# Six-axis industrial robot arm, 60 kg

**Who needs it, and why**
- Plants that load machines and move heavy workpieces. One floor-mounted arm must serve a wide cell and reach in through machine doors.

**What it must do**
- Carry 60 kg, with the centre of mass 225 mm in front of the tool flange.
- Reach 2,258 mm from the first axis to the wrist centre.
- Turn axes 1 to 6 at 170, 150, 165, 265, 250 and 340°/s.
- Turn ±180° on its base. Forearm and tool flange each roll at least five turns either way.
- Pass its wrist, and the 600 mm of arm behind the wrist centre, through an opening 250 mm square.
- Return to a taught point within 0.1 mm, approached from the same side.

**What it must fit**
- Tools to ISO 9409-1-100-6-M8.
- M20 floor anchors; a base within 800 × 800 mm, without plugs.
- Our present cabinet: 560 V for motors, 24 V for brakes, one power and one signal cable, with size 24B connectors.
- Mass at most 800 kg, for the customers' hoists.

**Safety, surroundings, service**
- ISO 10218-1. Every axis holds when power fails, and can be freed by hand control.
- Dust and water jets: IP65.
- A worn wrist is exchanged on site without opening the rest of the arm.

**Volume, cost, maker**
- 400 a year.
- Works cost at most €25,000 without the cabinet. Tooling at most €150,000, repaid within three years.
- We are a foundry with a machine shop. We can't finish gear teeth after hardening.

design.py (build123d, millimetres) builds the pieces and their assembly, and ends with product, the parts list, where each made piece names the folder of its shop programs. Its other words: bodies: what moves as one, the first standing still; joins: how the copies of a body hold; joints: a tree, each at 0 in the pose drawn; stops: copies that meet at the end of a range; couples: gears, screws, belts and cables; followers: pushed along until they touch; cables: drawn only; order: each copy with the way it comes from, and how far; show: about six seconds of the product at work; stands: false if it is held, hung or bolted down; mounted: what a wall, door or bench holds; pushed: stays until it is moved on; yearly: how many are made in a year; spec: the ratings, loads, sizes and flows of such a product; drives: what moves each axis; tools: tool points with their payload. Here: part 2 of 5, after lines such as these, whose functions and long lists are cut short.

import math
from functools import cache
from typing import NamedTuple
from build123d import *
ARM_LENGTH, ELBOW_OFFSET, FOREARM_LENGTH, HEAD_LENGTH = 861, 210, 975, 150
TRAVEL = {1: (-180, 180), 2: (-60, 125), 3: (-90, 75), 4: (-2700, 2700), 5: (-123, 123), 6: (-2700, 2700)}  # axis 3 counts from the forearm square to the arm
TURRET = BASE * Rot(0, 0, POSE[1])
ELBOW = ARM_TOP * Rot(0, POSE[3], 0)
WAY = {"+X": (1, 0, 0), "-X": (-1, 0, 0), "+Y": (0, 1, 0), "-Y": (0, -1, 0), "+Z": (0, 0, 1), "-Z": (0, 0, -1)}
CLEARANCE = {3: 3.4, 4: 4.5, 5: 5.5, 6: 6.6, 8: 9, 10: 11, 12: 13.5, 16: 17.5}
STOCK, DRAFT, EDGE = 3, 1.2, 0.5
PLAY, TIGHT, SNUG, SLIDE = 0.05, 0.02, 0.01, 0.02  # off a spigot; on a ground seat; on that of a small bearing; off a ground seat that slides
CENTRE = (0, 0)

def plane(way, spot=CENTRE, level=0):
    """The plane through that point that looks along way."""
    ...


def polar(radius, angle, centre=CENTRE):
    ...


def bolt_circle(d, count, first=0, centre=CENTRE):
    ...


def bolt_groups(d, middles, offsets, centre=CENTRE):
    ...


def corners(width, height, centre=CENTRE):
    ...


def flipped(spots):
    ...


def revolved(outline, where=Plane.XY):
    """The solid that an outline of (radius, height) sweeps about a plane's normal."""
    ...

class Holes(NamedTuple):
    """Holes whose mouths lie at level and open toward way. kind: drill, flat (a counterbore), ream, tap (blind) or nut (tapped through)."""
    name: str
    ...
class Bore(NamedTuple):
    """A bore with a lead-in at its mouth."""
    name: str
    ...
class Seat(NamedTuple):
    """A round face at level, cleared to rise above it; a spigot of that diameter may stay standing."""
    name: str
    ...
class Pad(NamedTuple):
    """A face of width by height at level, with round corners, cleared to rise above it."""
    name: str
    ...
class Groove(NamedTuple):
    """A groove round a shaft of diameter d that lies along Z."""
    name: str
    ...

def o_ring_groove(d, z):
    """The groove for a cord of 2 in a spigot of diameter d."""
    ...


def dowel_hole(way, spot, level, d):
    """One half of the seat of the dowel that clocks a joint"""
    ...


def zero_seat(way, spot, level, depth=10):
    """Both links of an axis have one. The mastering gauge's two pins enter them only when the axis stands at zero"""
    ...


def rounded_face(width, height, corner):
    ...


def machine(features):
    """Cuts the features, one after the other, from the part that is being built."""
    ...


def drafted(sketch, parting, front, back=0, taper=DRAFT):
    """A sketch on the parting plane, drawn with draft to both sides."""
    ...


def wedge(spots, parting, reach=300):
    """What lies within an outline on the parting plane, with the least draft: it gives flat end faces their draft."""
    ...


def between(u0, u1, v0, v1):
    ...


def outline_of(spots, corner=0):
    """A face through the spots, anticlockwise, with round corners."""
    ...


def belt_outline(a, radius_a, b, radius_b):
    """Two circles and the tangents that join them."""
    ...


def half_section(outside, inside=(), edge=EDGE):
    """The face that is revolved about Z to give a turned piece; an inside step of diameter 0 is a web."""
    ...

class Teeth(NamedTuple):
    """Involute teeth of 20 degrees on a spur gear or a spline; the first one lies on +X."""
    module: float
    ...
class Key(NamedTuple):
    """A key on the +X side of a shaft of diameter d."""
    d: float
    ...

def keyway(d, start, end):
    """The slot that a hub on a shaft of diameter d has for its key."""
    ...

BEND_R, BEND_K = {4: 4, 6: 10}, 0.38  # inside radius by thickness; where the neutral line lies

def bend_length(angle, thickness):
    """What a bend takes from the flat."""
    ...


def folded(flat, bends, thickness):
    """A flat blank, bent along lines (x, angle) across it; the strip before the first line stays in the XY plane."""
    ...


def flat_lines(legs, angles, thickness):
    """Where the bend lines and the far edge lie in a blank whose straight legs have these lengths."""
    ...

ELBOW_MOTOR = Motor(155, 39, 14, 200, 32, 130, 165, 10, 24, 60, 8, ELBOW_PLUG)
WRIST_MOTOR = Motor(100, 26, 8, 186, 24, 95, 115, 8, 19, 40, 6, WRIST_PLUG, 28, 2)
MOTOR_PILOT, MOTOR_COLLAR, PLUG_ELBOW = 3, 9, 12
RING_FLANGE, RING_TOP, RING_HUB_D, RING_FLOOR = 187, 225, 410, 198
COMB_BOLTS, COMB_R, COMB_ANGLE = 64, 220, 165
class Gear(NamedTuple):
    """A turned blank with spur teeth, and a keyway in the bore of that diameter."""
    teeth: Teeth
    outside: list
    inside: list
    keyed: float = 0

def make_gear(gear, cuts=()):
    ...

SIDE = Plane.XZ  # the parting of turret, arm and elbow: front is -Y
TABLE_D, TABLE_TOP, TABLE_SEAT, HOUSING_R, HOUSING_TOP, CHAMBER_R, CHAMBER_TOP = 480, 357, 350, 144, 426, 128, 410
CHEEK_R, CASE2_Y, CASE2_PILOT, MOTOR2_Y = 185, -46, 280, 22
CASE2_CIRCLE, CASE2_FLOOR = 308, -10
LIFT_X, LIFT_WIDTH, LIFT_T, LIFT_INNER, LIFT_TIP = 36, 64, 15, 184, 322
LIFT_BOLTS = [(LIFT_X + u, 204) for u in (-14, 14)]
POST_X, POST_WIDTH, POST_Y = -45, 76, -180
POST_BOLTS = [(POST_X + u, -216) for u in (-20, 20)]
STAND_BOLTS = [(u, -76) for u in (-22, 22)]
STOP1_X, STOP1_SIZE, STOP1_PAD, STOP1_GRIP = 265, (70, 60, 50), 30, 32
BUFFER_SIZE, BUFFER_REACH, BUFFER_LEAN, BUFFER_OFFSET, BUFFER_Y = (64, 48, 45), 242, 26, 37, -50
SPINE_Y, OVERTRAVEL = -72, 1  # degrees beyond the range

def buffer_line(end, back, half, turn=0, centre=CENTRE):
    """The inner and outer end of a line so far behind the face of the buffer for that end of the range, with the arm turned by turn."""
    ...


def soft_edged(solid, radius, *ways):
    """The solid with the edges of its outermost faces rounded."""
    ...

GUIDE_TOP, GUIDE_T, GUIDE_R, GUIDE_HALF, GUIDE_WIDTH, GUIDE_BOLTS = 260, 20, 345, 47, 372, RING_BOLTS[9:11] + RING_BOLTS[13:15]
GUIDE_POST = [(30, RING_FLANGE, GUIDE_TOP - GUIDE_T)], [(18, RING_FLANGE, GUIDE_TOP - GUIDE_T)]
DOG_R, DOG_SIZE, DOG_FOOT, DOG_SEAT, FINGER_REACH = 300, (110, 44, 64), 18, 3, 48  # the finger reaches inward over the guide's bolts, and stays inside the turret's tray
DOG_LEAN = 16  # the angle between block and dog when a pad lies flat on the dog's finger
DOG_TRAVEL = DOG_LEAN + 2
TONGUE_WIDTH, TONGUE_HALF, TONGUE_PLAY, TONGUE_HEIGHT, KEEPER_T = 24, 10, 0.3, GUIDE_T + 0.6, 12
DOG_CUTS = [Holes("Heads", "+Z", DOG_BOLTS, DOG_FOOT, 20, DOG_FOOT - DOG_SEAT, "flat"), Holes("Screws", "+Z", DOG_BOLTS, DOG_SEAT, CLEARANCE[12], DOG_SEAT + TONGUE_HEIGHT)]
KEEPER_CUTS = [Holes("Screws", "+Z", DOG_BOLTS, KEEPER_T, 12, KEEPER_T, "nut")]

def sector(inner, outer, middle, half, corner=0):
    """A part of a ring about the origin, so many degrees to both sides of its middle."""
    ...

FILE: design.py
def guide_flat():
    half_slot = (TONGUE_WIDTH + TONGUE_PLAY) / 2
    with BuildSketch() as flat:
        add(sector(RING_HUB_D / 2 + 11, GUIDE_R, 180, GUIDE_HALF))
        Rectangle(3 * GUIDE_R, GUIDE_WIDTH, mode=Mode.INTERSECT)
        fillet(flat.vertices(), 10)
        add(sector(DOG_R - half_slot, DOG_R + half_slot, 180, TONGUE_HALF + DOG_TRAVEL, 3), mode=Mode.SUBTRACT)
        with Locations(*GUIDE_BOLTS):
            Circle(CLEARANCE[16] / 2, mode=Mode.SUBTRACT)
    return flat.sketch


def make_stop_guide():
    with BuildPart() as part:
        extrude(guide_flat(), amount=GUIDE_T)
    return part.part


def make_guide_post():
    return make_shaft(GUIDE_POST)


def dog_outline():
    return rounded_face(*DOG_SIZE[:2], 4)


def tongue_outline():
    return Pos(0, -DOG_R) * sector(DOG_R - TONGUE_WIDTH / 2, DOG_R + TONGUE_WIDTH / 2, 90, TONGUE_HALF, 4)


def finger_outline():
    lean, pad = math.radians(DOG_LEAN), STOP1_SIZE[1] / 2 + STOP1_PAD
    side = [((DOG_R + v) * math.tan(lean) - pad / math.cos(lean), v) for v in (-FINGER_REACH, 0)]
    return outline_of(side + [(-u, v) for u, v in side[::-1]])


def make_stop_dog():
    """It stands on z = 0, and Y points away from axis 1."""
    with BuildPart() as part:
        extrude(dog_outline(), amount=DOG_FOOT)
        extrude(Pos(0, 0, DOG_FOOT) * finger_outline(), amount=DOG_SIZE[2] - DOG_FOOT, dir=WAY["+Z"])
        extrude(tongue_outline(), amount=TONGUE_HEIGHT, dir=WAY["-Z"])
        machine(DOG_CUTS)
    return part.part


def make_dog_keeper():
    with BuildPart() as part:
        extrude(dog_outline(), amount=KEEPER_T)
        machine(KEEPER_CUTS)
    return part.part


def lug_flat():
    with BuildSketch() as flat:
        with Locations((LIFT_X, (LIFT_INNER + LIFT_TIP) / 2)):
            RectangleRounded(LIFT_WIDTH, LIFT_TIP - LIFT_INNER, 12)
        with Locations(*LIFT_BOLTS):
            Circle(CLEARANCE[12] / 2, mode=Mode.SUBTRACT)
        with Locations((LIFT_X, LIFT_TIP - LIFT_WIDTH / 2)):
            Circle(15, mode=Mode.SUBTRACT)
    return flat.sketch


def make_transport_lug():
    with BuildPart() as part:
        extrude(lug_flat(), amount=LIFT_T)
    return part.part


# The conduit's post: its foot lies in XY, with X toward the turret's middle and Y toward the back.
POST_T, POST_FOOT, POST_LEGS, POST_ANGLES = 6, 38, (38, 113, 60, 90), (90, 55, 35)
POST_BENDS, POST_END = flat_lines(POST_LEGS, POST_ANGLES, POST_T)
POST_R = BEND_R[POST_T] + POST_T
POST = TURRET * Pos(POST_X, POST_Y - POST_R - POST_FOOT, TABLE_SEAT) * Rot(0, 0, 90)
SHELF_SHIFT, HOLDER_BOLTS, HOLDER_HEIGHT, CONDUIT_D = 62, 64, 46, 54
SHELF_HOLES = [(POST_END - 42 + u, SHELF_SHIFT) for u in (-HOLDER_BOLTS / 2, HOLDER_BOLTS / 2)]


def post_flat():
    half, (a, _), (b, _), (c, _) = POST_WIDTH / 2, *POST_BENDS
    edge = [(0, 0), (a + 20, 0), (b - 20, SHELF_SHIFT - 20), (b + 8, SHELF_SHIFT - 20), (c - 8, SHELF_SHIFT), (POST_END, SHELF_SHIFT)]
    with BuildSketch() as flat:
        Polygon(*[(x, y - half) for x, y in edge], *[(x, y + half) for x, y in edge[::-1]], align=None)
        fillet(flat.vertices(), 5)
        with Locations(*[(y - POST_Y + POST_R + POST_FOOT, POST_X - x) for x, y in POST_BOLTS]):
            Circle(CLEARANCE[8] / 2, mode=Mode.SUBTRACT)
        with Locations(*SHELF_HOLES):
            Circle(CLEARANCE[6] / 2, mode=Mode.SUBTRACT)
    return flat.sketch


def make_conduit_post():
    with BuildPart() as part:
        add(folded(post_flat(), POST_BENDS, POST_T))
    return part.part


def shelf_spot():
    """The middle of the holder's seat on top of the post."""
    x, z, heading = POST_LEGS[0], 0, 0
    for leg, angle in zip((*POST_LEGS[1:3], POST_LEGS[3] - 42), POST_ANGLES):
        x, z = polar(POST_R, heading + angle - 90, polar(POST_R, heading + 90, (x, z)))
        heading += angle
        x, z = polar(leg, heading, (x, z))
    return x, SHELF_SHIFT, z


HOLDER_CUTS = [Holes("Screws", "-Z", [(u, 0) for u in (-HOLDER_BOLTS / 2, HOLDER_BOLTS / 2)], 0, 6, 17, "tap")]


def make_holder():
    """The holder stands on z = 0, and the conduit runs along Y."""
    with BuildPart() as part:
        with BuildSketch(Plane.XZ):
            with Locations((0, HOLDER_HEIGHT)):
                Circle(44)
            with Locations((0, 14)):
                Rectangle(80, 28)
        extrude(amount=12, both=True)
        with BuildSketch(Plane.XZ):
            with Locations((0, HOLDER_HEIGHT)):
                Circle(37)
        extrude(amount=26, both=True)
        with Locations(*[(side * 44, 0, HOLDER_HEIGHT) for side in (1, -1)]):  # the seam of its cap
            Box(13, 24, 1, mode=Mode.SUBTRACT)
        cap_screws = [(side * 37, 0) for side in (1, -1)]
        machine([Bore("Conduit", "+Y", (0, HOLDER_HEIGHT), 26, CONDUIT_D + 1, 52, 2), Holes("Cap screws", "+Z", cap_screws, HOLDER_HEIGHT + 44, 10, 30, "flat"), *HOLDER_CUTS])
        with Locations(*[(*spot, HOLDER_HEIGHT + 14) for spot in cap_screws]):
            add(make_screw(5, 8))
    return part.part


# The stand that holds the harness over axis 1: its foot lies in XY, with X toward the axis.
STAND_T, STAND_WIDTH, STAND_LEGS, STAND_RISE = 4, 84, (38, 42), 38
STAND_BENDS, STAND_END = flat_lines(STAND_LEGS, (90,), STAND_T)
STAND_R = BEND_R[STAND_T] + STAND_T
STAND_TOE = -HOLDER_HEIGHT - STAND_R - STAND_LEGS[0]


def stand_flat():
    with BuildSketch() as flat:
        with Locations((STAND_END / 2, 0)):
            RectangleRounded(STAND_END, STAND_WIDTH, 5)
        with Locations(*[(y - STAND_TOE, x) for x, y in STAND_BOLTS]):
            Circle(CLEARANCE[8] / 2, mode=Mode.SUBTRACT)
        with Locations(*[(STAND_END - STAND_LEGS[1] - STAND_R + STAND_RISE, side * COMB_BOLTS / 2) for side in (1, -1)]):
            Circle(CLEARANCE[6] / 2, mode=Mode.SUBTRACT)
    return flat.sketch


def make_harness_stand():
    with BuildPart() as part:
        add(folded(stand_flat(), STAND_BENDS, STAND_T))
    return part.part


# ---------------------------------------------------------------- axes 2 and 3: reducers, along Y
HUB2_Y, HUB2_PILOT, HUB2_SEAT = -116, 250, -160
HUB3_Y, HUB3_PILOT, HUB3_SEAT = -108, 172, -150
HUB2_BOLTS = bolt_groups(196, (30, 150, 270), (-28, -9.5, 9.5, 28)) + bolt_groups(138, (30, 150, 270), (-14, 14))
HUB3_BOLTS = bolt_groups(142, (30, 150, 270), (-28, -9.5, 9.5, 28)) + bolt_groups(100, (30, 150, 270), (-14, 14))
CASE2_SEAT, CASE3_Y, CASE3_SEAT, CASE3_PILOT, MOTOR3_Y = -96, -74, -92, 200, 40
CASE3_BOLTS, CASE3_DOWEL, HUB2_DOWEL, HUB3_DOWEL = bolt_circle(224, 16, 11.25), (112, 0), (0, 98), (0, 71)
CARRIER2_CUTS = [Holes("Arm bolts", "-Z", flipped(HUB2_BOLTS), HUB2_Y, 16, 30, "tap"), dowel_hole("-Z", *flipped([HUB2_DOWEL]), HUB2_Y, 10)]
CARRIER3_CUTS = [Holes("Arm bolts", "-Z", flipped(HUB3_BOLTS), HUB3_Y, 12, 22, "tap"), dowel_hole("-Z", *flipped([HUB3_DOWEL]), HUB3_Y, 10)]


def make_reducer2_case():
    with BuildPart() as part:
        revolve(half_section([(276, -107, CASE2_SEAT), (332, CASE2_SEAT, CASE2_Y), (CASE2_PILOT - PLAY, CASE2_Y, -30)], [(HUB2_PILOT + 0.2, -107, -30)], 1), Axis.Z)
        machine([o_ring_groove(CASE2_PILOT, CASE2_Y + 8), Holes("Bolts", "-Z", bolt_circle(CASE2_CIRCLE, 20, 9), CASE2_SEAT, CLEARANCE[12], CASE2_Y - CASE2_SEAT),
                 dowel_hole("+Z", polar(CASE2_CIRCLE / 2, 180), CASE2_Y, 10)])
    return part.part


def make_reducer2_carrier():
    with BuildPart() as part:
        revolve(half_section([(HUB2_PILOT - PLAY, HUB2_Y, -18)], [(0, HUB2_Y, -104), (44.2, -104, -18)], 1), Axis.Z)
        machine(CARRIER2_CUTS)
    return part.part


def make_reducer3_case():
    with BuildPart() as part:
        revolve(half_section([(196, -101, CASE3_SEAT), (244, CASE3_SEAT, CASE3_Y), (CASE3_PILOT - PLAY, CASE3_Y, -60), (188, -60, -14)], [(HUB3_PILOT + 0.2, -101, -14)], 1), Axis.Z)
        machine([o_ring_groove(CASE3_PILOT, CASE3_Y + 8), Holes("Bolts", "-Z", CASE3_BOLTS, CASE3_SEAT, CLEARANCE[10], CASE3_Y - CASE3_SEAT), dowel_hole("+Z", CASE3_DOWEL, CASE3_Y, 8)])
    return part.part


def make_reducer3_carrier():
    with BuildPart() as part:
        revolve(half_section([(HUB3_PILOT - PLAY, HUB3_Y, -12)], [(0, HUB3_Y, -96), (40.2, -96, -12)], 1), Axis.Z)
        machine(CARRIER3_CUTS)
    return part.part


INPUT_SEAT = 34  # of the end screw, beyond the motor's shaft


def make_input_gear(m, d, length):
    """A reducer's input gear: it is screwed onto the motor's shaft, and comes out with the motor."""
    floor, seat = m.shaft_length + 2, m.shaft_length + INPUT_SEAT
    with BuildPart() as part:
        revolve(half_section([(d, MOTOR_COLLAR, length)], [(m.shaft, MOTOR_COLLAR, floor), (CLEARANCE[m.end_screw], floor, seat), (15, seat, length)]), Axis.Z)
        add(keyway(m.shaft, MOTOR_COLLAR, m.shaft_length), mode=Mode.SUBTRACT)
    return part.part


# ---------------------------------------------------------------- upper arm
ARM_PARTING, ARM_INNER, ARM_OUTER, ARM_WEB = -178, -112, -304, -168
FOOT_END_R, HEAD_END_R, ARM_WALL, HEAD_RIM, HEAD_BOSS = 150, 121, 12, -150, -104
AXIS3 = (0, ARM_LENGTH)
BUFFER_GRIP, BUFFER_BOLTS = 8, [(0, v) for v in (-12, 12)]
BUFFER_HOLES = Holes("Buffer screws", "+Z", BUFFER_BOLTS, 0, 8, 15, "tap")
TRUSS, WEB_T = (286, 402, 518, 634, 750), 12
ARM_HOLDERS = [(0, 381), (0, 539)]  # the conduit's holders on the tunnel's floor
ARM_HOLDER_BOLTS = [(x + u, z) for x, z in ARM_HOLDERS for u, _ in HOLDER_CUTS[0].spots]
STOP_Y, STOP_SIZE, STOPS = -54, (44, 38, 36), [(-182, 54), (206, 22)]  # the elbow's two buffers, and their seats (x, z) on the housing
LUG_REACH = 158, 238  # of the arm's lug from axis 3
ARM_SIDE = SIDE.offset(-ARM_PARTING)
at_elbow = lambda spots: [(u, ARM_LENGTH + v) for u, v in spots]
arm_half = lambda z: FOOT_END_R + (HEAD_END_R - FOOT_END_R) * z / ARM_LENGTH

ARM_CUTS = [
    Seat("Shoulder face", "+Y", CENTRE, ARM_INNER, 2 * FOOT_END_R - 10),
    Bore("Shoulder pilot", "+Y", CENTRE, ARM_INNER, HUB2_PILOT, ARM_INNER - HUB2_Y),
    Seat("Elbow face", "+Y", AXIS3, HEAD_BOSS, 226),
    Bore("Elbow pilot", "+Y", AXIS3, HEAD_BOSS, HUB3_PILOT, HEAD_BOSS - HUB3_Y),
    Holes("Holder screws", "+Y", ARM_HOLDER_BOLTS, ARM_WEB + WEB_T, CLEARANCE[6], WEB_T),
    Holes("Shoulder bolt seats", "-Y", HUB2_BOLTS, ARM_WEB, 36, HUB2_SEAT - ARM_WEB, "flat"),
    Holes("Shoulder bolts", "-Y", HUB2_BOLTS, HUB2_SEAT, CLEARANCE[16], HUB2_Y - HUB2_SEAT),
    Holes("Elbow bolt seats", "-Y", at_elbow(HUB3_BOLTS), ARM_WEB, 28, HUB3_SEAT - ARM_WEB, "flat"),
    Holes("Elbow bolts", "-Y", at_elbow(HUB3_BOLTS), HUB3_SEAT, CLEARANCE[12], HUB3_Y - HUB3_SEAT),
    dowel_hole("+Y", HUB2_DOWEL, HUB2_Y, 10),
    dowel_hole("+Y", *at_elbow([HUB3_DOWEL]), HUB3_Y, 10),
    zero_seat("+X", (-135, 0), FOOT_END_R - 1),
    zero_seat("-X", (-122, ARM_LENGTH), -107.5),
]


def arm_section(z, inset=0, back=ARM_PARTING + 10):
    """The outer face of the arm at a height: crowned, with bevelled corners."""
    half, top = arm_half(z) - inset, ARM_OUTER + inset
    left = [(-half - 8 * (not inset), back, z), (-half - 8 * (not inset), top + 44, z), (-half + 8, top + 18, z), (-half + 24, top + 9, z)]
    right = [(-x, y, z) for x, y, _ in left[::-1]]
    return Wire([*Wire.make_polygon(left, False).edges(), Edge.make_three_point_arc(left[3], (0, top, z), right[0]), *Wire.make_polygon([*right, left[0]], False).edges()])


def lug_face(end):
    """The side of the arm's lug on which a buffer lies flat, just past that end of axis 3's range."""
    angle, tip = math.radians(TRAVEL[3][end] + (-OVERTRAVEL, OVERTRAVEL)[end]), STOPS[end][1] - STOP_SIZE[2]
    return at_elbow([((tip + reach * math.cos(angle)) / math.sin(angle), -reach) for reach in LUG_REACH])


def buffer_seat(end):
    """The flank of the arm's shoulder lug on which that buffer stands. It has the draft of the turret's lug, so that the buffer meets it flat."""
    side, ((x, z), _) = (-1, 1)[end], buffer_line(end, BUFFER_SIZE[2], 0)
    return Pos(x, BUFFER_Y, z) * Rot(0, side * (90 + BUFFER_LEAN), 0) * Rot(-DRAFT, 0, 0)


@cache
def arm_outside():
    with BuildSketch(Plane.YZ) as ends:  # the outer shell runs out toward both hubs
        with BuildLine():
            Polyline((-310, 158), (-262, 88), (-204, 4))
            TangentArc((-204, 4), (-194, -30), tangent=(58, -84))
            Polyline((-194, -30), (-194, -170), (-60, -170), (-60, 1000), (ARM_PARTING - 4, 1000), (ARM_PARTING - 4, 835))
            TangentArc((ARM_PARTING - 4, 835), (-222, 768), tangent=(0, -1))
            Polyline((-222, 768), (-310, 722), (-310, 158))
        make_face()
    with BuildPart() as part:
        add(drafted(belt_outline(CENTRE, FOOT_END_R, AXIS3, HEAD_END_R), ARM_SIDE, 130, ARM_INNER - ARM_PARTING, 1.5))
        extrude(ends.sketch, amount=200, both=True, mode=Mode.INTERSECT)
        crown = Solid.make_loft([arm_section(z) for z in (-10, 800)], ruled=True)
        add(Solid.make_box(400, 120, 790, Plane((-200, -350, 0))) - crown, mode=Mode.SUBTRACT)
        with BuildSketch(Plane.YZ):  # the inner face steps back round the elbow's boss
            Polygon((ARM_INNER + 1, 772), (ARM_INNER + 1, 1000), (HEAD_RIM, 1000), (HEAD_RIM, 835), align=None)
        extrude(amount=200, both=True, mode=Mode.SUBTRACT)
        add(revolved([(0, -160), (113, -160), (111, -148), (108, -142), (107, HEAD_BOSS + STOCK), (0, HEAD_BOSS + STOCK)], plane("+Y", AXIS3)))
        add(revolved([(0, -120), (141, -120), (140, ARM_INNER + STOCK), (0, ARM_INNER + STOCK)], plane("+Y")))
        # the truss: pockets between diagonal ribs
        for k, z in enumerate(TRUSS[:-1]):
            low, high, side = z + 6, TRUSS[k + 1] - 6, (-1) ** k
            a, b = side * (arm_half(low) - ARM_WALL - 2), side * (arm_half(high) - ARM_WALL - 2)
            for pocket in ([(-a + 16 * side, low), (a, low), (b, high - 7)], [(b - 16 * side, high), (-b, high), (-a, low + 7)]):
                sand = outline_of(pocket[::side], 8)
                add(drafted(sand, SIDE.offset(-ARM_INNER - 1), ARM_INNER + 1 - ARM_WEB - WEB_T, taper=2), mode=Mode.SUBTRACT)
        # the lug that backs the shoulder's buffers
        root = ARM_INNER - 2
        rear, front = (buffer_line(end, BUFFER_SIZE[2] - (BUFFER_Y - root) * math.tan(math.radians(DRAFT)), BUFFER_SIZE[0] / 2 + 5) for end in (0, 1))
        add(drafted(outline_of(front + rear[::-1], 3), SIDE.offset(-root), 0, BUFFER_Y + BUFFER_SIZE[1] / 2 + 1 - root))
        add(drafted(outline_of(corners(44, 20, (0, 8 - FOOT_END_R)), 2), ARM_SIDE, 12, 28, 1))  # the gate's pad
        # the lug that the elbow's buffers meet
        add(drafted(outline_of(lug_face(0) + lug_face(1)[::-1], 5), SIDE.offset(-ARM_WEB - 6), 0, STOP_Y + STOP_SIZE[1] / 2 - ARM_WEB - 6, 1))
    return part.part


@cache
def arm_room():
    """The tunnel for the conduit, with its two mouths round the hubs."""
    with BuildSketch() as lower:
        with BuildLine():
            r = FOOT_END_R - ARM_WALL - 3
            ThreePointArc((-r, 0), (0, -r), (r, 0))
            Line((r, 0), (r - 14, 128))
            Spline((r - 14, 128), (62, 228), (0, 262), (-62, 228), (14 - r, 128))
            Line((14 - r, 128), (-r, 0))
        make_face()
    with BuildSketch() as upper:
        with BuildLine():
            r = HEAD_END_R - ARM_WALL - 3
            ThreePointArc((r, ARM_LENGTH), (0, ARM_LENGTH + r), (-r, ARM_LENGTH))
            Line((-r, ARM_LENGTH), (4 - r, 740))
            Spline((4 - r, 740), (-56, 664), (0, 638), (56, 664), (r - 4, 740))
            Line((r - 4, 740), (r, ARM_LENGTH))
        make_face()
    with BuildPart() as part:
        add(Solid.make_loft([arm_section(z, ARM_WALL - 2, ARM_WEB) for z in (135, 735)], ruled=True))
        for mouth, centre in ((lower.sketch, CENTRE), (upper.sketch, AXIS3)):
            floor = SIDE.offset(-ARM_WEB) * mouth.faces()[0]
            shrink = Pos(0, ARM_OUTER - 16 - ARM_WEB) * floor.scale(0.95, about=floor.center())
            add(Solid.make_loft([floor.outer_wire(), shrink.outer_wire()], ruled=True))
            add(revolved([(0, -ARM_WEB - 1), (33, -ARM_WEB - 1), (30, -ARM_WEB + 4), (28, -ARM_WEB + 17), (25, -ARM_WEB + 20), (0, -ARM_WEB + 20)], plane("-Y", centre)), mode=Mode.SUBTRACT)
        lips = part.edges().filter_by(lambda edge: abs((edge @ 0.5).X) < 1 and ARM_OUTER < (edge @ 0.5).Y < ARM_OUTER + ARM_WALL)
        fillet(lips, 6)  # where the conduit's loops may lean on the mouths
    return part.part


def make_upper_arm():
    with BuildPart() as part:
        add(arm_outside())
        add(arm_room(), mode=Mode.SUBTRACT)
        machine(ARM_CUTS)
        add([buffer_seat(end) * hole for end in (0, 1) for hole in BUFFER_HOLES.solids()], mode=Mode.SUBTRACT)
    return part.part


def make_shoulder_buffer():
    with BuildPart() as part:
        with BuildSketch():
            RectangleRounded(*BUFFER_SIZE[:2], 5)
        extrude(amount=BUFFER_SIZE[2], taper=2)
        machine([Holes("Heads", "+Z", BUFFER_BOLTS, BUFFER_SIZE[2], 14, BUFFER_SIZE[2] - BUFFER_GRIP, "flat"), Holes("Screws", "+Z", BUFFER_BOLTS, BUFFER_GRIP, CLEARANCE[8], BUFFER_GRIP)])
    return part.part


# ---------------------------------------------------------------- elbow
AXIS4 = (0, ELBOW_OFFSET)
PINION_TEETH, ROLL_TEETH, BEND_TEETH = Teeth(2, 44, 23, 41), Teeth(2, 96, 24, 40), Teeth(2, 78, -11, 5)  # the pinions pass through their motors' pilots
MOTOR4_Y = PINION_TEETH.module * (PINION_TEETH.count + ROLL_TEETH.count) / 2
MOTOR5_Y = -PINION_TEETH.module * (PINION_TEETH.count + BEND_TEETH.count) / 2
MOTOR4_X, MOTOR5_X, PLATE_X, GEAR_FLOOR, BOX_FRONT = 0, -35, 14, 52, 65
BOX_R, BOX_HALF, BOX_END, ROLL_ROOM, PINION_ROOM = 106, 69, 64, 100, 51
CASE_R, CASE_FRONT, CARRIER4_X, CARRIER4_PILOT, SEAL4_D = 130, 212, 136, 160, 220
PLATE_SHORT = [(y, z) for y in (101, MOTOR4_Y + 52) for z in (-57, 57)]
PLATE_LONG = [(y, z) for y in (-101, MOTOR5_Y - 52) for z in (-57, 57)]
PLATE_DOWELS = [(MOTOR5_Y - 36, -57), (MOTOR4_Y + 36, 57)]
CARRIER4_BOLTS, CARRIER4_DOWEL = bolt_groups(124, (90, 210, 330), (-22, 0, 22)), polar(62, 30)
BLOCK_Y, BLOCK_Z, BLOCK_SIZE, BLOCK_X = 89, 322, (128, 30, 30), 166
BLOCK_BOLTS, BLOCK_SIDE_HOLES = (118, 200), (148, 186)
BRACKET_BOSS, BRACKET_FACE = (97, 214), -BLOCK_Y - BLOCK_SIZE[1] / 2
OIL3, OIL4 = bolt_circle(172, 2, 90), (168, 0)
on_axis4 = lambda spots: [(y, ELBOW_OFFSET + z) for y, z in spots]

ELBOW_CUTS = [
    Seat("Reducer 3 face", "-Y", CENTRE, CASE3_Y, 256),
    Bore("Reducer 3 pilot", "-Y", CENTRE, CASE3_Y, CASE3_PILOT, 16),
    Holes("Reducer 3 bolts", "-Y", CASE3_BOLTS, CASE3_Y, 10, 20, "tap"),
    Seat("Motor 3 face", "+Y", CENTRE, MOTOR3_Y, 222),
    Bore("Motor 3 pilot", "+Y", CENTRE, MOTOR3_Y, ELBOW_MOTOR.pilot, MOTOR_PILOT + 1),
    Holes("Shaft way", "+Y", [CENTRE], MOTOR3_Y - MOTOR_PILOT - 1, 46, 40, "flat"),
    Holes("Motor 3 screws", "+Y", ELBOW_MOTOR.bolts(), MOTOR3_Y, 10, 22, "tap"),
    Holes("Oil filler and drain", "+Y", OIL3, MOTOR3_Y, 8, 10, "tap"),
    Holes("Oil ways", "+Y", OIL3, MOTOR3_Y, 5, MOTOR3_Y + 3),
    Seat("Plate face, middle", "-X", AXIS4, PLATE_X, 2 * BOX_R + 3, 5),
    Pad("Plate face, ends", "-X", ((MOTOR4_Y + MOTOR5_Y) / 2, ELBOW_OFFSET), PLATE_X, 420, 2 * BOX_HALF + 2, 5),
    Bore("Roll gear room", "-X", AXIS4, PLATE_X, 2 * ROLL_ROOM, ROLL_TEETH.end + 4 - PLATE_X, 0),
    Bore("Bearing seat", "-X", AXIS4, GEAR_FLOOR, 78, 11),  # the bearing floats
    Holes("Plate screws", "-X", on_axis4(PLATE_SHORT + PLATE_LONG), PLATE_X, 6, 18, "tap"),
    Holes("Plate dowels", "-X", on_axis4(PLATE_DOWELS), PLATE_X, 6, 10, "ream"),
    Seat("Front face", "+X", AXIS4, CASE_FRONT, 2 * CASE_R + 6),
    Bore("Seal seat", "+X", AXIS4, CASE_FRONT, SEAL4_D, 15),
    Bore("Carrier pilot", "+X", AXIS4, CARRIER4_X + 5, CARRIER4_PILOT, 5),
    Holes("Carrier bolts", "+X", on_axis4(CARRIER4_BOLTS), CARRIER4_X, 10, 21, "tap"),
    Holes("Oil way to the spur gears", "+X", on_axis4([(0, -86)]), CARRIER4_X + 5, 8, CARRIER4_X + 5 - GEAR_FLOOR),
    *[Pad("Block seat", "+Z", (160, side * (BLOCK_Y + 1)), BLOCK_Z, 140, 40, 8) for side in (1, -1)],
    Holes("Block screws", "+Z", [(x, side * BLOCK_Y) for x in BLOCK_BOLTS for side in (1, -1)], BLOCK_Z, 8, 15, "tap"),
    Holes("Filler seat", "+Z", [OIL4], ELBOW_OFFSET + CASE_R - 4, 22, 3, "flat", 3),
    Holes("Oil filler", "+Z", [OIL4], ELBOW_OFFSET + CASE_R - 7, 12, 22, "nut"),
    *[Pad("Buffer seat", "-Z", (x, -36), z, 66, 100) for x, z in STOPS],
    *[Holes("Buffer screw", "-Z", [(x, STOP_Y)], z, 8, 18, "tap") for x, z in STOPS],
    Seat("Bracket boss", "-Y", BRACKET_BOSS, BRACKET_FACE, 28, 5),
    Holes("Bracket screw", "-Y", [BRACKET_BOSS], BRACKET_FACE, 8, 16, "tap"),
    dowel_hole("-Y", CASE3_DOWEL, CASE3_Y, 8),
    dowel_hole("+X", *on_axis4([CARRIER4_DOWEL]), CARRIER4_X, 8),
    zero_seat("-X", (-50, 0), -123.5),
    zero_seat("+Z", (CASE_FRONT - 8, 0), ELBOW_OFFSET + CASE_R),
]


def box_outline(grow=0):
    """The gear box behind the elbow, seen along axis 4; its long edges lean for draft."""
    right, left, half = MOTOR5_Y - BOX_END - grow, MOTOR4_Y + BOX_END + grow, BOX_HALF + grow
    with BuildSketch() as outline:
        Polygon((right, 3.5 - half), (0, -half), (left, 3.5 - half), (left, half - 3.5), (0, half), (right, half - 3.5), align=None)
        fillet([v for v in outline.vertices() if abs(v.X) > 1], 10)
        Circle(BOX_R + grow)
        fillet([v for v in outline.vertices() if 60 < abs(v.X) < 90], 12)
    return outline.sketch


def gear_room(spots):
    """Round rooms (y, radius) that run into each other."""
    with BuildSketch() as room:
        for y, radius in spots:
            with Locations((y, 0)):
                Circle(radius)
        fillet([v for v in room.vertices() if abs(v.Y) > 1], 6)
    return room.sketch

@cache
def elbow_outside():
    with BuildPart() as part:
        extrude(plane("+X", AXIS4, PLATE_X - STOCK) * box_outline(), amount=70, dir=WAY["+X"])
        add(wedge(between(-20, BOX_FRONT + 3, 0, 400), SIDE), mode=Mode.INTERSECT)
        add(revolved([(0, 50), (78, 50), (84, 84), (100, 106), (122, 122), (CASE_R - 4, 134), (CASE_R - 4, 192), (CASE_R, 195), (CASE_R, 230), (0, 230)], plane("+X", AXIS4))
            & wedge(between(0, CASE_FRONT + 5, 0, 400), SIDE))
        add(revolved([(0, CASE3_Y - STOCK), (123, CASE3_Y - STOCK), (125, 0), (124, MOTOR3_Y - 6), (118, MOTOR3_Y - 1), (109, MOTOR3_Y - 1), (108, MOTOR3_Y + STOCK), (0, MOTOR3_Y + STOCK)], plane("+Y")))
        add(soft_edged(drafted(outline_of([(20, 60), (108, 40), (196, 100), (196, 170), (20, 170)], 12), SIDE, 68, 36, 2), 8, "+Y", "-Y"))
        add(drafted(outline_of([(104, 262), (210, 262), (210, BLOCK_Z + 4.5), (104, BLOCK_Z + 4.5)], 4), SIDE, 102, 102, 1))
        add(revolved([(0, 60), (13, 60), (11, STOCK - BRACKET_FACE), (0, STOCK - BRACKET_FACE)], plane("-Y", BRACKET_BOSS)))
        # the lugs of the elbow's buffers
        (x0, z0), (x1, z1) = STOPS
        for lug in ([(x1 - 26, z1 - 4), (x1 + 25, z1 - 4), (x1 + 25, 62), (170, 108), (104, 70), (110, 30)], [(x0 - 24, z0 - 4), (x0 + 26, z0 - 4), (-110, 22), (-80, 83), (x0 - 24, z0 + 28)]):
            add(drafted(outline_of(lug, 4), SIDE, -CASE3_Y - 1))
        for side, toe in ((1, [(126, 54), (168, 56), (130, 96)]), (-1, [(116, 68), (138, 84), (128, 98)])):  # pockets that leave a web between the reducers' seats
            pocket = outline_of([(60, 122), (100, 86), *toe, (126, 122)], 6)
            add(drafted(pocket, SIDE.offset(side * 110), 100 * (side < 0), 100 * (side > 0), 2), mode=Mode.SUBTRACT)
    return part.part


@cache
def elbow_rooms():
    """The gear rooms along axis 4, with the relief for the motor plate, and the room of reducer 3."""
    with BuildPart() as gears:
        extrude(plane("+X", AXIS4, PLATE_X - STOCK) * box_outline(2), amount=-100)
        add(wedge(between(-80, 20, 0, 400), SIDE), mode=Mode.INTERSECT)
        extrude(plane("+X", AXIS4, 0) * gear_room([(MOTOR5_Y, PINION_ROOM), (0, ROLL_ROOM - STOCK), (MOTOR4_Y, PINION_ROOM)]), amount=GEAR_FLOOR, dir=WAY["+X"])
        add(revolved([(0, 40), (36, 40), (36, 70), (62, 74), (66, 100), (60, 106), (36, 108), (36, CARRIER4_X + 3), (77, CARRIER4_X + 3), (77, CARRIER4_X + 5), (98, CARRIER4_X + 5),
                      (104, CARRIER4_X + 11), (106, 250), (0, 253)], plane("+X", AXIS4)))
    return gears.part, revolved([(0, 4 - CASE3_Y), (97.5, 4 - CASE3_Y), (96, 8), (90, 2), (0, 2)], plane("-Y"))


def make_elbow_housing():
    with BuildPart() as part:
        add(elbow_outside())
        add(elbow_rooms(), mode=Mode.SUBTRACT)
        machine(ELBOW_CUTS)
    return part.part


STEP_Y, DOME_FLOOR, BEND_BEARING, BEND_ROOM, OIL_DRAIN4 = 88, -13, -22, 82, (0, -70)
MOTOR_SPOTS = [((MOTOR5_Y, 0), MOTOR5_X), (CENTRE, MOTOR5_X), ((MOTOR4_Y, 0), MOTOR4_X)]
PLATE_PARTING = plane("+X", CENTRE, PLATE_X + STOCK)
PLATE_CUTS = [
    Pad("Joint face", "+X", ((MOTOR4_Y + MOTOR5_Y) / 2, 0), PLATE_X, 430, 2 * BOX_R + 24),
    Bore("Bend gear room", "+X", CENTRE, PLATE_X, 2 * BEND_ROOM, PLATE_X - DOME_FLOOR, 0),
    Bore("Bearing seat", "+X", CENTRE, DOME_FLOOR, 58, DOME_FLOOR - BEND_BEARING + 1, 1),  # the bearing floats
    Holes("Dowels", "+X", PLATE_DOWELS, PLATE_X, 6, 9, "ream"),
    Pad("Face of motors 5 and 6", "-X", (-55, 0), MOTOR5_X, 310, 2 * BOX_R + 24),
    Pad("Face of motor 4", "-X", (STEP_Y + 70, 0), MOTOR4_X, 140, 170, 38),
    *[Bore("Motor pilot", "-X", spot, x, WRIST_MOTOR.pilot, depth) for (spot, x), depth in zip(MOTOR_SPOTS, (DOME_FLOOR + STOCK + 1 - MOTOR5_X, MOTOR_PILOT + 0.5, PLATE_X - MOTOR4_X))],
    Holes("Shaft way", "-X", [CENTRE], MOTOR5_X + MOTOR_PILOT + 0.5, 50, DOME_FLOOR + STOCK - MOTOR5_X - MOTOR_PILOT + 0.5, "flat"),
    Holes("Oil drain", "-X", [OIL_DRAIN4], MOTOR5_X, 8, DOME_FLOOR - MOTOR5_X, "nut"),  # it is lowest with the forearm raised
    Holes("Screws of motors 5 and 6", "-X", WRIST_MOTOR.bolts((MOTOR5_Y, 0)) + WRIST_MOTOR.bolts(), MOTOR5_X, 8, 14, "tap"),
    Holes("Screws of motor 4", "-X", WRIST_MOTOR.bolts((MOTOR4_Y, 0)), MOTOR4_X, 8, PLATE_X - MOTOR4_X, "nut"),
    Holes("Long screws", "-X", PLATE_LONG, MOTOR5_X, CLEARANCE[6], PLATE_X - MOTOR5_X),
    Holes("Short screws", "-X", PLATE_SHORT, MOTOR4_X, CLEARANCE[6], PLATE_X - MOTOR4_X),
]


@cache
def plate_outside():
    with BuildSketch() as dome:
        Polygon((MOTOR5_Y - BOX_END + 0.5, -64.5), (STEP_Y, -64.5), (STEP_Y, 64.5), (MOTOR5_Y - BOX_END + 0.5, 64.5), align=None)
        fillet(dome.vertices(), 10)
        Circle(STEP_Y + 1)
    with BuildPart() as part:
        add(drafted(box_outline(), PLATE_PARTING, 0, PLATE_X - MOTOR4_X + 2 * STOCK, 1.5))
        add(drafted(dome.sketch, PLATE_PARTING, 0, PLATE_X - MOTOR5_X + 2 * STOCK, 1))
    return part.part


def plate_room():
    return drafted(gear_room([(MOTOR5_Y, PINION_ROOM + 1), (0, BEND_ROOM - 2)]), PLATE_PARTING, 20, PLATE_X - DOME_FLOOR, 1.5)


def make_motor_plate():
    with BuildPart() as part:
        add(plate_outside())
        add(plate_room(), mode=Mode.SUBTRACT)
        machine(PLATE_CUTS)
    return part.part


BLOCK_CUTS = [
    Holes("Heads", "+Z", [(x - BLOCK_X, 0) for x in BLOCK_BOLTS], BLOCK_SIZE[2], 14, 12, "flat"),
    Holes("Screws", "+Z", [(x - BLOCK_X, 0) for x in BLOCK_BOLTS], BLOCK_SIZE[2] - 12, CLEARANCE[8], BLOCK_SIZE[2] - 12),
    Holes("Equipment screws", "-Y", [(x - BLOCK_X, BLOCK_SIZE[2] / 2) for x in BLOCK_SIDE_HOLES], -BLOCK_SIZE[1] / 2, 8, BLOCK_SIZE[1], "nut"),
]


def block_outline():
    return rounded_face(*BLOCK_SIZE[:2], 4)


def make_equipment_block():
    with BuildPart() as part:
        extrude(block_outline(), amount=BLOCK_SIZE[2])
        machine(BLOCK_CUTS)
    return part.part


def make_elbow_buffer():
    with BuildPart() as part:
        with BuildSketch():
            RectangleRounded(*STOP_SIZE[:2], 4)
        extrude(amount=STOP_SIZE[2], taper=4)
        machine([Holes("Head", "+Z", [CENTRE], STOP_SIZE[2], 15, STOP_SIZE[2] - 10, "flat"), Holes("Screw", "+Z", [CENTRE], 10, CLEARANCE[8], 10)])
    return part.part


# The harness bracket: its side plate lies in XY, with X forward and Y up the elbow.
BRACKET_T, BRACKET_REAR, BRACKET_WEB, BRACKET_Y = 6, -205, 70, -210
BRACKET_R = BEND_R[BRACKET_T]
BRACKET_LEGS = (BRACKET_WEB - BRACKET_REAR - BRACKET_R, BRACKET_FACE - BRACKET_Y - 2 * BRACKET_R - BRACKET_T, 120)
BRACKET_BENDS, BRACKET_END = flat_lines(BRACKET_LEGS, (-90, 90), BRACKET_T)
BRACKET = ELBOW * Pos(BRACKET_REAR, BRACKET_Y, 0) * Rot(90, 0, 0)
BRACKET_BOLTS = [BRACKET_BOSS, *[(x, BLOCK_Z + BLOCK_SIZE[2] / 2) for x in BLOCK_SIDE_HOLES]]
UPPER_HOLDER, COMB_SPOT = (-108, 224), (-186, 220)
USER_SOCKETS, USER_THREAD = [(-166, 291), (-166, 320), (-138, 320)], 16
ON_SIDE = [(x - BRACKET_REAR, z + v) for (x, z), span in ((UPPER_HOLDER, HOLDER_BOLTS), (COMB_SPOT, COMB_BOLTS)) for v in (-span / 2, span / 2)]
BRACKET_CUTS = [Holes("Sockets", "+X", [(z, BRACKET_Y - y) for y, z in USER_SOCKETS], BRACKET_WEB + BRACKET_T - BRACKET_REAR, USER_THREAD + 0.5, BRACKET_T)]


def bracket_flat():
    (a, _), (b, _) = BRACKET_BENDS
    flange = lambda x: b + bend_length(90, BRACKET_T) / 2 + x - BRACKET_WEB - BRACKET_T - BRACKET_R
    with BuildSketch() as flat:
        Polygon((0, 176), (a + 12, 176), (b - 12, 198), (flange(109), 198), (flange(109), 262), (flange(136), 290), (BRACKET_END, 312), (BRACKET_END, 350), (flange(136), 350),
                (flange(96), 338), (a - 90, 338), (0, 262), align=None)
        fillet(flat.vertices(), 4)
        with Locations(*ON_SIDE):
            Circle(CLEARANCE[6] / 2, mode=Mode.SUBTRACT)
        with Locations(*[(flange(x), z) for x, z in BRACKET_BOLTS]):
            Circle(CLEARANCE[8] / 2, mode=Mode.SUBTRACT)
    return flat.sketch


def make_harness_bracket():
    with BuildPart() as part:
        add(folded(bracket_flat(), BRACKET_BENDS, BRACKET_T))
        machine(BRACKET_CUTS)
    return part.part


COMB_CUTS = [Holes("Screws", "-Z", [(u, 0) for u in (-COMB_BOLTS / 2, COMB_BOLTS / 2)], 0, 6, 17, "tap")]


def make_cable_clamp():
    """The strain relief stands on z = 0, and the leads run along Y."""
    with BuildPart() as part:
        with BuildSketch(Plane.XZ):
            with Locations((0, 42)):
                RectangleRounded(88, 84, 5)
            with Locations((0, HOLDER_HEIGHT)):
                RectangleRounded(58, 48, 8, mode=Mode.SUBTRACT)
        extrude(amount=11, both=True)
        with Locations(*[(side * 44, 0, 68) for side in (1, -1)]):  # the seam of its top bar
            Box(4, 22, 1, mode=Mode.SUBTRACT)
        with Locations(*[(side * 34, 0, 84) for side in (1, -1)]):
            add(make_screw(5, 8))
        machine(COMB_CUTS)
    return part.part


def make_user_socket():
    with BuildPart() as part:
        with BuildSketch():
            RegularPolygon(11, 6, major_radius=False)
        extrude(amount=5)
        revolve(half_section([(USER_THREAD, -16, 0), (17, 0, 16)], [(0, -16, 6), (11, 6, 16)]), Axis.Z)
    return part.part


# ---------------------------------------------------------------- axis 4 and the shafts, along X
FOREARM_ROOT, ROOT_FLANGE, ROOT_PILOT, FOREARM_TIP, TIP_PILOT, TIP_PILOT_DEPTH = 228, 258, 184, 840, 70, 8
ROOT_BOLTS, ROOT_SEAT, CARRIER4_SEAT = bolt_circle(226, 20, 9), 254.5, 218
TIP_BOLTS = bolt_groups(98, (90, 270), (-25.5, -8.5, 8.5, 25.5))  # above and below the hub, where a key reaches them with the head on
ROOT_DOWEL, TIP_DOWEL = (113, 0), polar(48, 45)
CASE4_CUTS = [Holes("Forearm screws", "+Z", ROOT_BOLTS, FOREARM_ROOT, 8, FOREARM_ROOT - CASE_FRONT - 2, "nut"), dowel_hole("+Z", ROOT_DOWEL, FOREARM_ROOT, 8)]


def make_reducer4_case():
    with BuildPart() as part:
        revolve(half_section([(190, 146, CASE_FRONT + 2), (2 * CASE_R, CASE_FRONT + 2, FOREARM_ROOT), (ROOT_PILOT - PLAY, FOREARM_ROOT, FOREARM_ROOT + 6)], [(CARRIER4_PILOT + 0.2, 146, FOREARM_ROOT + 0.2), (68, FOREARM_ROOT + 0.2, FOREARM_ROOT + 6)], 1), Axis.Z)
        with BuildSketch(Plane.XY.offset(FOREARM_ROOT)):  # windows for the carrier's bolts
            for middle in (30, 150, 270):
                SlotArc(Edge.make_circle(62, start_angle=middle - 30, end_angle=middle + 30), 24)
        extrude(amount=6, mode=Mode.SUBTRACT)
        machine(CASE4_CUTS)
    return part.part


def make_reducer4_carrier():
    with BuildPart() as part:
        revolve(half_section([(CARRIER4_PILOT - PLAY, CARRIER4_X, FOREARM_ROOT)], [(66.2, CARRIER4_X, FOREARM_ROOT)], 1), Axis.Z)
        machine([Holes("Heads", "+Z", CARRIER4_BOLTS, FOREARM_ROOT, 18, FOREARM_ROOT - CARRIER4_SEAT, "flat"), Holes("Bolts", "+Z", CARRIER4_BOLTS, CARRIER4_SEAT, CLEARANCE[10], CARRIER4_SEAT - CARRIER4_X),
                 dowel_hole("-Z", CARRIER4_DOWEL, CARRIER4_X, 8)])
    return part.part


INPUT4_X, INPUT4_STEP, INPUT4_BORES = 138, 178, (50, 48)  # the keyway ends at the step, and an O-ring seals the smaller bore


def make_reducer4_input():
    with BuildPart() as part:
        revolve(half_section([(66, INPUT4_X, FOREARM_ROOT)], [(INPUT4_BORES[0], INPUT4_X, INPUT4_STEP), (INPUT4_BORES[1], INPUT4_STEP, FOREARM_ROOT)], 0.4), Axis.Z)
        add(keyway(INPUT4_BORES[0], INPUT4_X, INPUT4_STEP - 3), mode=Mode.SUBTRACT)
    return part.part


PINION = Gear(PINION_TEETH, [(34, MOTOR_COLLAR, 23), (PINION_TEETH.tip_d, 23, 41)], [(19, MOTOR_COLLAR, 41)], 19)
ROLL_END, ROLL_O_RING, SHIM = 238, 205, 1
ROLL_GEAR = Gear(ROLL_TEETH, [(ROLL_TEETH.tip_d, 24, 40), (80, 40, 48)], [(60, 24, 48)], 60)
# The roll shaft is held in the reducer's input between a shoulder and a circlip. The bend gear's hub rests in its mouth until the motor plate is on.
ROLL_SHAFT = ([(60 + TIGHT, 24, GEAR_FLOOR + 10), (64, GEAR_FLOOR + 10, 66), (54, 66, INPUT4_X), (INPUT4_BORES[0] - SLIDE, INPUT4_X, INPUT4_STEP - 2), (INPUT4_BORES[1] - SLIDE, INPUT4_STEP - 2, ROLL_END)],
              [(45.5, 24, 55), (38, 55, ROLL_END - 5), (42, ROLL_END - 5, ROLL_END)])
CIRCLIP_GROOVE = Groove("Circlip groove", INPUT4_BORES[1], 45.5, FOREARM_ROOT, FOREARM_ROOT + 1.85)  # DIN 471
ROLL_GROOVES = [o_ring_groove(INPUT4_BORES[1], ROLL_O_RING), CIRCLIP_GROOVE]
ROLL_KEY, WHEEL_KEY = Key(50, 141, 173), Key(60, 27, 45)
TUBE_START, TUBE_TIP, TUBE_BEARING = 28, 833, 801
BEND_GEAR = Gear(BEND_TEETH, [(45 + TIGHT, BEND_BEARING, -15), (49, -15, -11), (BEND_TEETH.tip_d, -11, 5), (45, 5, 53)], [(37, BEND_BEARING, TUBE_START), (30, TUBE_START, 53)], 30)
REAR_KEY, COUPLING_KEY = Key(30, 33, 51), Key(12, 10, 24)
# The two long shafts end in splines inside the forearm. Greased sleeves join them to the wrist's own shafts, so that the wrist comes off whole.
SPLINE_LENGTH, RUN_OUT, STUB_START = 11, 8, TUBE_TIP + 1
TUBE_SPLINE, INNER_SPLINE = (Teeth(module, count, TUBE_TIP - SPLINE_LENGTH, TUBE_TIP) for module, count in ((0.8, 35), (0.5, 18)))
BEND_SPLINE, TURN_SPLINE = (teeth._replace(start=STUB_START, end=STUB_START + SPLINE_LENGTH) for teeth in (TUBE_SPLINE, INNER_SPLINE))
SHOULDERS = TUBE_SPLINE.start - RUN_OUT, BEND_SPLINE.end + RUN_OUT  # the sleeves float between them


def run_out(teeth, start):
    """The neck into which the hob runs out."""
    return Groove("Neck", teeth.tip_d, round(teeth.tip_d - 4.6 * teeth.module, 1), start, start + RUN_OUT)


def sleeve_blank(teeth, d):
    span = SHOULDERS[0] + 1, SHOULDERS[1] - 1
    return [(d, *span)], [(round(teeth.module * (teeth.count - 2), 1), *span)]


BEND_SLEEVE, TURN_SLEEVE = sleeve_blank(TUBE_SPLINE, 36), sleeve_blank(INNER_SPLINE, 16)
# The inner shaft runs in two ball bearings that lie well inside the tube, and has 1.6 of room all round. It first whirls at 4700 rpm, over 1.6 times its top speed.
# Both shafts are of stock that is straightened to 0.3 a metre, and are ground along their length.
INBOARD_BEARINGS = 114, 757
# The tube's seal slides on from the front, up a cone of 15 degrees and along the ground track. Two circlips hold the tube's front bearing.
TUBE_SHAFT = ([(30 + TIGHT, TUBE_START, 53), (32, 53, TUBE_BEARING - 10), (30 + SNUG, TUBE_BEARING - 6, SHOULDERS[0]), (TUBE_SPLINE.tip_d, SHOULDERS[0] + 2, TUBE_TIP)],
              [(22, TUBE_START, TUBE_START + 4), (21, TUBE_START + 4, INBOARD_BEARINGS[0] + 5), (20, INBOARD_BEARINGS[0] + 5, INBOARD_BEARINGS[1]), (21, INBOARD_BEARINGS[1], TUBE_TIP)])
SEAL_TRACK = Groove("Seal track", 32, 31.9, ROLL_END - 16, TUBE_BEARING - 8)
TIP_BEARING = 30, 47, 9
TUBE_CIRCLIPS = [Groove("Circlip groove", TIP_BEARING[0], 28.6, z, z + 1.6) for z in (TUBE_BEARING - 1.6, TUBE_BEARING + TIP_BEARING[2])]  # DIN 471
TUBE_GROOVES, INNER_GROOVES = [run_out(TUBE_SPLINE, SHOULDERS[0]), *TUBE_CIRCLIPS], [run_out(INNER_SPLINE, SHOULDERS[0])]
INNER_SHAFT = [(12 - SLIDE, 7, TUBE_START - 1), (15 - 2 * SLIDE, TUBE_START - 1, INBOARD_BEARINGS[0]), (15 + SNUG, INBOARD_BEARINGS[0], INBOARD_BEARINGS[0] + 4), (16.8, INBOARD_BEARINGS[0] + 4, INBOARD_BEARINGS[1]),
               (15 + SNUG, INBOARD_BEARINGS[1], INBOARD_BEARINGS[1] + 4), (14, INBOARD_BEARINGS[1] + 4, SHOULDERS[0]), (INNER_SPLINE.tip_d, SHOULDERS[0], TUBE_TIP)], []
# The neck spacer holds that bearing's outer ring in the forearm's tip; the wrist shuts its flange in.
SHAFT_WAY, SPACER_ENDS = 44, (TUBE_BEARING + TIP_BEARING[2], FOREARM_TIP + TIP_PILOT_DEPTH - 0.2)
NECK_SPACER = [(TIP_BEARING[1] - PLAY, SPACER_ENDS[0], FOREARM_TIP + 4), (TIP_PILOT - 2, FOREARM_TIP + 4, SPACER_ENDS[1])], [(SHAFT_WAY - 2, *SPACER_ENDS)]

# The wrist's two input shafts, one in the other, each with two bearings, a lip seal and a cone that leads the seal on
NECK_SEAL, NECK_BEARINGS, BEND_TIP = 860, (873, FOREARM_LENGTH - 67), FOREARM_LENGTH - 32
TURN_BEARINGS, TURN_TIP = (NECK_SEAL + 5, BEND_TIP - 5), FOREARM_LENGTH - 13
BEND_SHAFT = ([(BEND_SPLINE.tip_d, STUB_START, SHOULDERS[1] + 1), (35 + SNUG, NECK_SEAL, NECK_BEARINGS[0] + 10), (38, NECK_BEARINGS[0] + 10, NECK_BEARINGS[1]), (30 + SNUG, NECK_BEARINGS[1], BEND_TIP)],
              [(22, STUB_START, NECK_SEAL + 4), (21, NECK_SEAL + 4, TURN_BEARINGS[0] + 6), (18, TURN_BEARINGS[0] + 6, TURN_BEARINGS[1]), (21, TURN_BEARINGS[1], BEND_TIP)])
TURN_SHAFT = [(TURN_SPLINE.tip_d, STUB_START, SHOULDERS[1] + 1), (12 + SNUG, NECK_SEAL - 3, TURN_BEARINGS[0] + 5), (14, TURN_BEARINGS[0] + 5, TURN_BEARINGS[1]),
              (12 + SNUG, TURN_BEARINGS[1], BEND_TIP - 0.5), (10 - SNUG, BEND_TIP - 0.5, TURN_TIP)], []
BEND_GROOVES, TURN_GROOVES = ([run_out(teeth, teeth.end)] for teeth in (BEND_SPLINE, TURN_SPLINE))
TURN_SHAFT_CUTS = [Holes("End screw", "+Z", [CENTRE], TURN_TIP, 3, 9, "tap")]
FRONT_KEY, BEVEL_KEY = Key(30, BEND_TIP - 20, BEND_TIP - 6), Key(10, TURN_TIP - 11, TURN_TIP - 1)


def make_wrist_pinion():
    return make_gear(PINION)


def make_bend_gear():
    return make_gear(BEND_GEAR)


def make_roll_gear():
    return make_gear(ROLL_GEAR)


def make_shaft(steps, keys=(), cuts=()):
    with BuildPart() as part:
        revolve(half_section(*steps), Axis.Z)
        for key in keys:
            add(key.solid(), mode=Mode.SUBTRACT)
        machine(cuts)
    return part.part


def make_roll_shaft():
    return make_shaft(ROLL_SHAFT, (ROLL_KEY, WHEEL_KEY), ROLL_GROOVES)


def make_tube_shaft():
    return make_shaft(TUBE_SHAFT, [REAR_KEY], [SEAL_TRACK, *TUBE_GROOVES, TUBE_SPLINE])


def make_inner_shaft():
    return make_shaft(INNER_SHAFT, [COUPLING_KEY], [*INNER_GROOVES, INNER_SPLINE])


def make_bend_shaft():
    return make_shaft(BEND_SHAFT, [FRONT_KEY], [*BEND_GROOVES, BEND_SPLINE])


def make_turn_shaft():
    return make_shaft(TURN_SHAFT, [BEVEL_KEY], [*TURN_GROOVES, TURN_SPLINE, *TURN_SHAFT_CUTS])


def make_sleeve(blank, teeth):
    _, start, end = blank[0][0]
    with BuildPart() as part:
        revolve(half_section(*blank, 0.3), Axis.Z)
        extrude(Pos(0, 0, start) * Face(teeth.outline()), amount=end - start, dir=WAY["+Z"], mode=Mode.SUBTRACT)
    return part.part


def make_bend_sleeve():
    return make_sleeve(BEND_SLEEVE, TUBE_SPLINE)


def make_turn_sleeve():
    return make_sleeve(TURN_SLEEVE, INNER_SPLINE)


def make_neck_spacer():
    return make_shaft(NECK_SPACER)


def make_circlip(floor, width, thickness):
    """DIN 471, on z = 0."""
    r = floor / 2
    with BuildPart() as part:
        with BuildSketch():
            with Locations((-width / 4, 0)):
                Circle(r + width)
            with Locations(*[polar(r + 0.85 * width, angle) for angle in (10, -10)]):
                Circle(0.8 * width)
                Circle(0.3 * width, mode=Mode.SUBTRACT)
            Circle(r, mode=Mode.SUBTRACT)
            with Locations((r, 0)):
                Rectangle(20, 3, mode=Mode.SUBTRACT)
        extrude(amount=thickness)
    return part.part


def make_bore_circlip(floor, width, thickness):
    """DIN 472, on z = 0."""
    r = floor / 2
    with BuildPart() as part:
        with BuildSketch():
            Circle(r)
            with Locations((width / 4, 0)):
                Circle(r - width, mode=Mode.SUBTRACT)
            with Locations(*[polar(r - 0.85 * width, angle) for angle in (20, -20)]):
                Circle(0.8 * width)
                Circle(0.3 * width, mode=Mode.SUBTRACT)
            with Locations((r, 0)):
                Rectangle(20, 13, mode=Mode.SUBTRACT)
        extrude(amount=thickness)
    return part.part


def make_coupling():
    start, middle = MOTOR5_X + MOTOR_COLLAR, MOTOR5_X + WRIST_MOTOR.shaft_length + 1
    with BuildPart() as part:
        revolve(half_section([(32, start, 26)], [(19, start, middle), (12, middle, 26)]), Axis.Z)
        add([keyway(19, start, middle), keyway(12, middle, 26)], mode=Mode.SUBTRACT)
    return part.part


# ---------------------------------------------------------------- forearm, along Z
TRUMPET = [(80, 266), (75.5, 305), (70, 360), (61, 440), (54, 520), (49.5, 600), (47, 700), (45.5, 812)]  # radius, z
TIP_R, TIP_FLANGE, FOREARM_WALL = 58, 818, 11
FLUTES, FLUTE_R, FLUTE_START, FLUTE_DEPTH = 12, 11, 625, 6

FOREARM_CUTS = [
    Seat("Root face", "-Z", CENTRE, FOREARM_ROOT, 2 * CASE_R + 16),
    Bore("Root pilot", "-Z", CENTRE, FOREARM_ROOT, ROOT_PILOT, 8),
    Holes("Root screws", "-Z", ROOT_BOLTS, FOREARM_ROOT, CLEARANCE[8], ROOT_FLANGE + 3 - FOREARM_ROOT),
    Holes("Screw heads", "+Z", ROOT_BOLTS, ROOT_FLANGE, 17, ROOT_FLANGE - ROOT_SEAT, "flat", 2),
    Seat("Spigot end", "+Z", CENTRE, FOREARM_TIP + 4, 2 * TIP_R + 10),
    Seat("Tip face", "+Z", CENTRE, FOREARM_TIP, 2 * TIP_R + 10, 5, TIP_PILOT - PLAY),
    Bore("Bearing seat", "+Z", CENTRE, FOREARM_TIP + 4, TIP_BEARING[1], FOREARM_TIP + 4 - TUBE_BEARING),
    Bore("Shaft way", "+Z", CENTRE, TUBE_BEARING, SHAFT_WAY, 20, 0),
    Holes("Wrist screws", "+Z", TIP_BOLTS, FOREARM_TIP, 8, 18, "tap"),
    dowel_hole("-Z", ROOT_DOWEL, FOREARM_ROOT, 8),
    dowel_hole("+Z", TIP_DOWEL, FOREARM_TIP, 6),
    zero_seat("+Y", (0, FOREARM_ROOT + 12), CASE_R + 1),
]
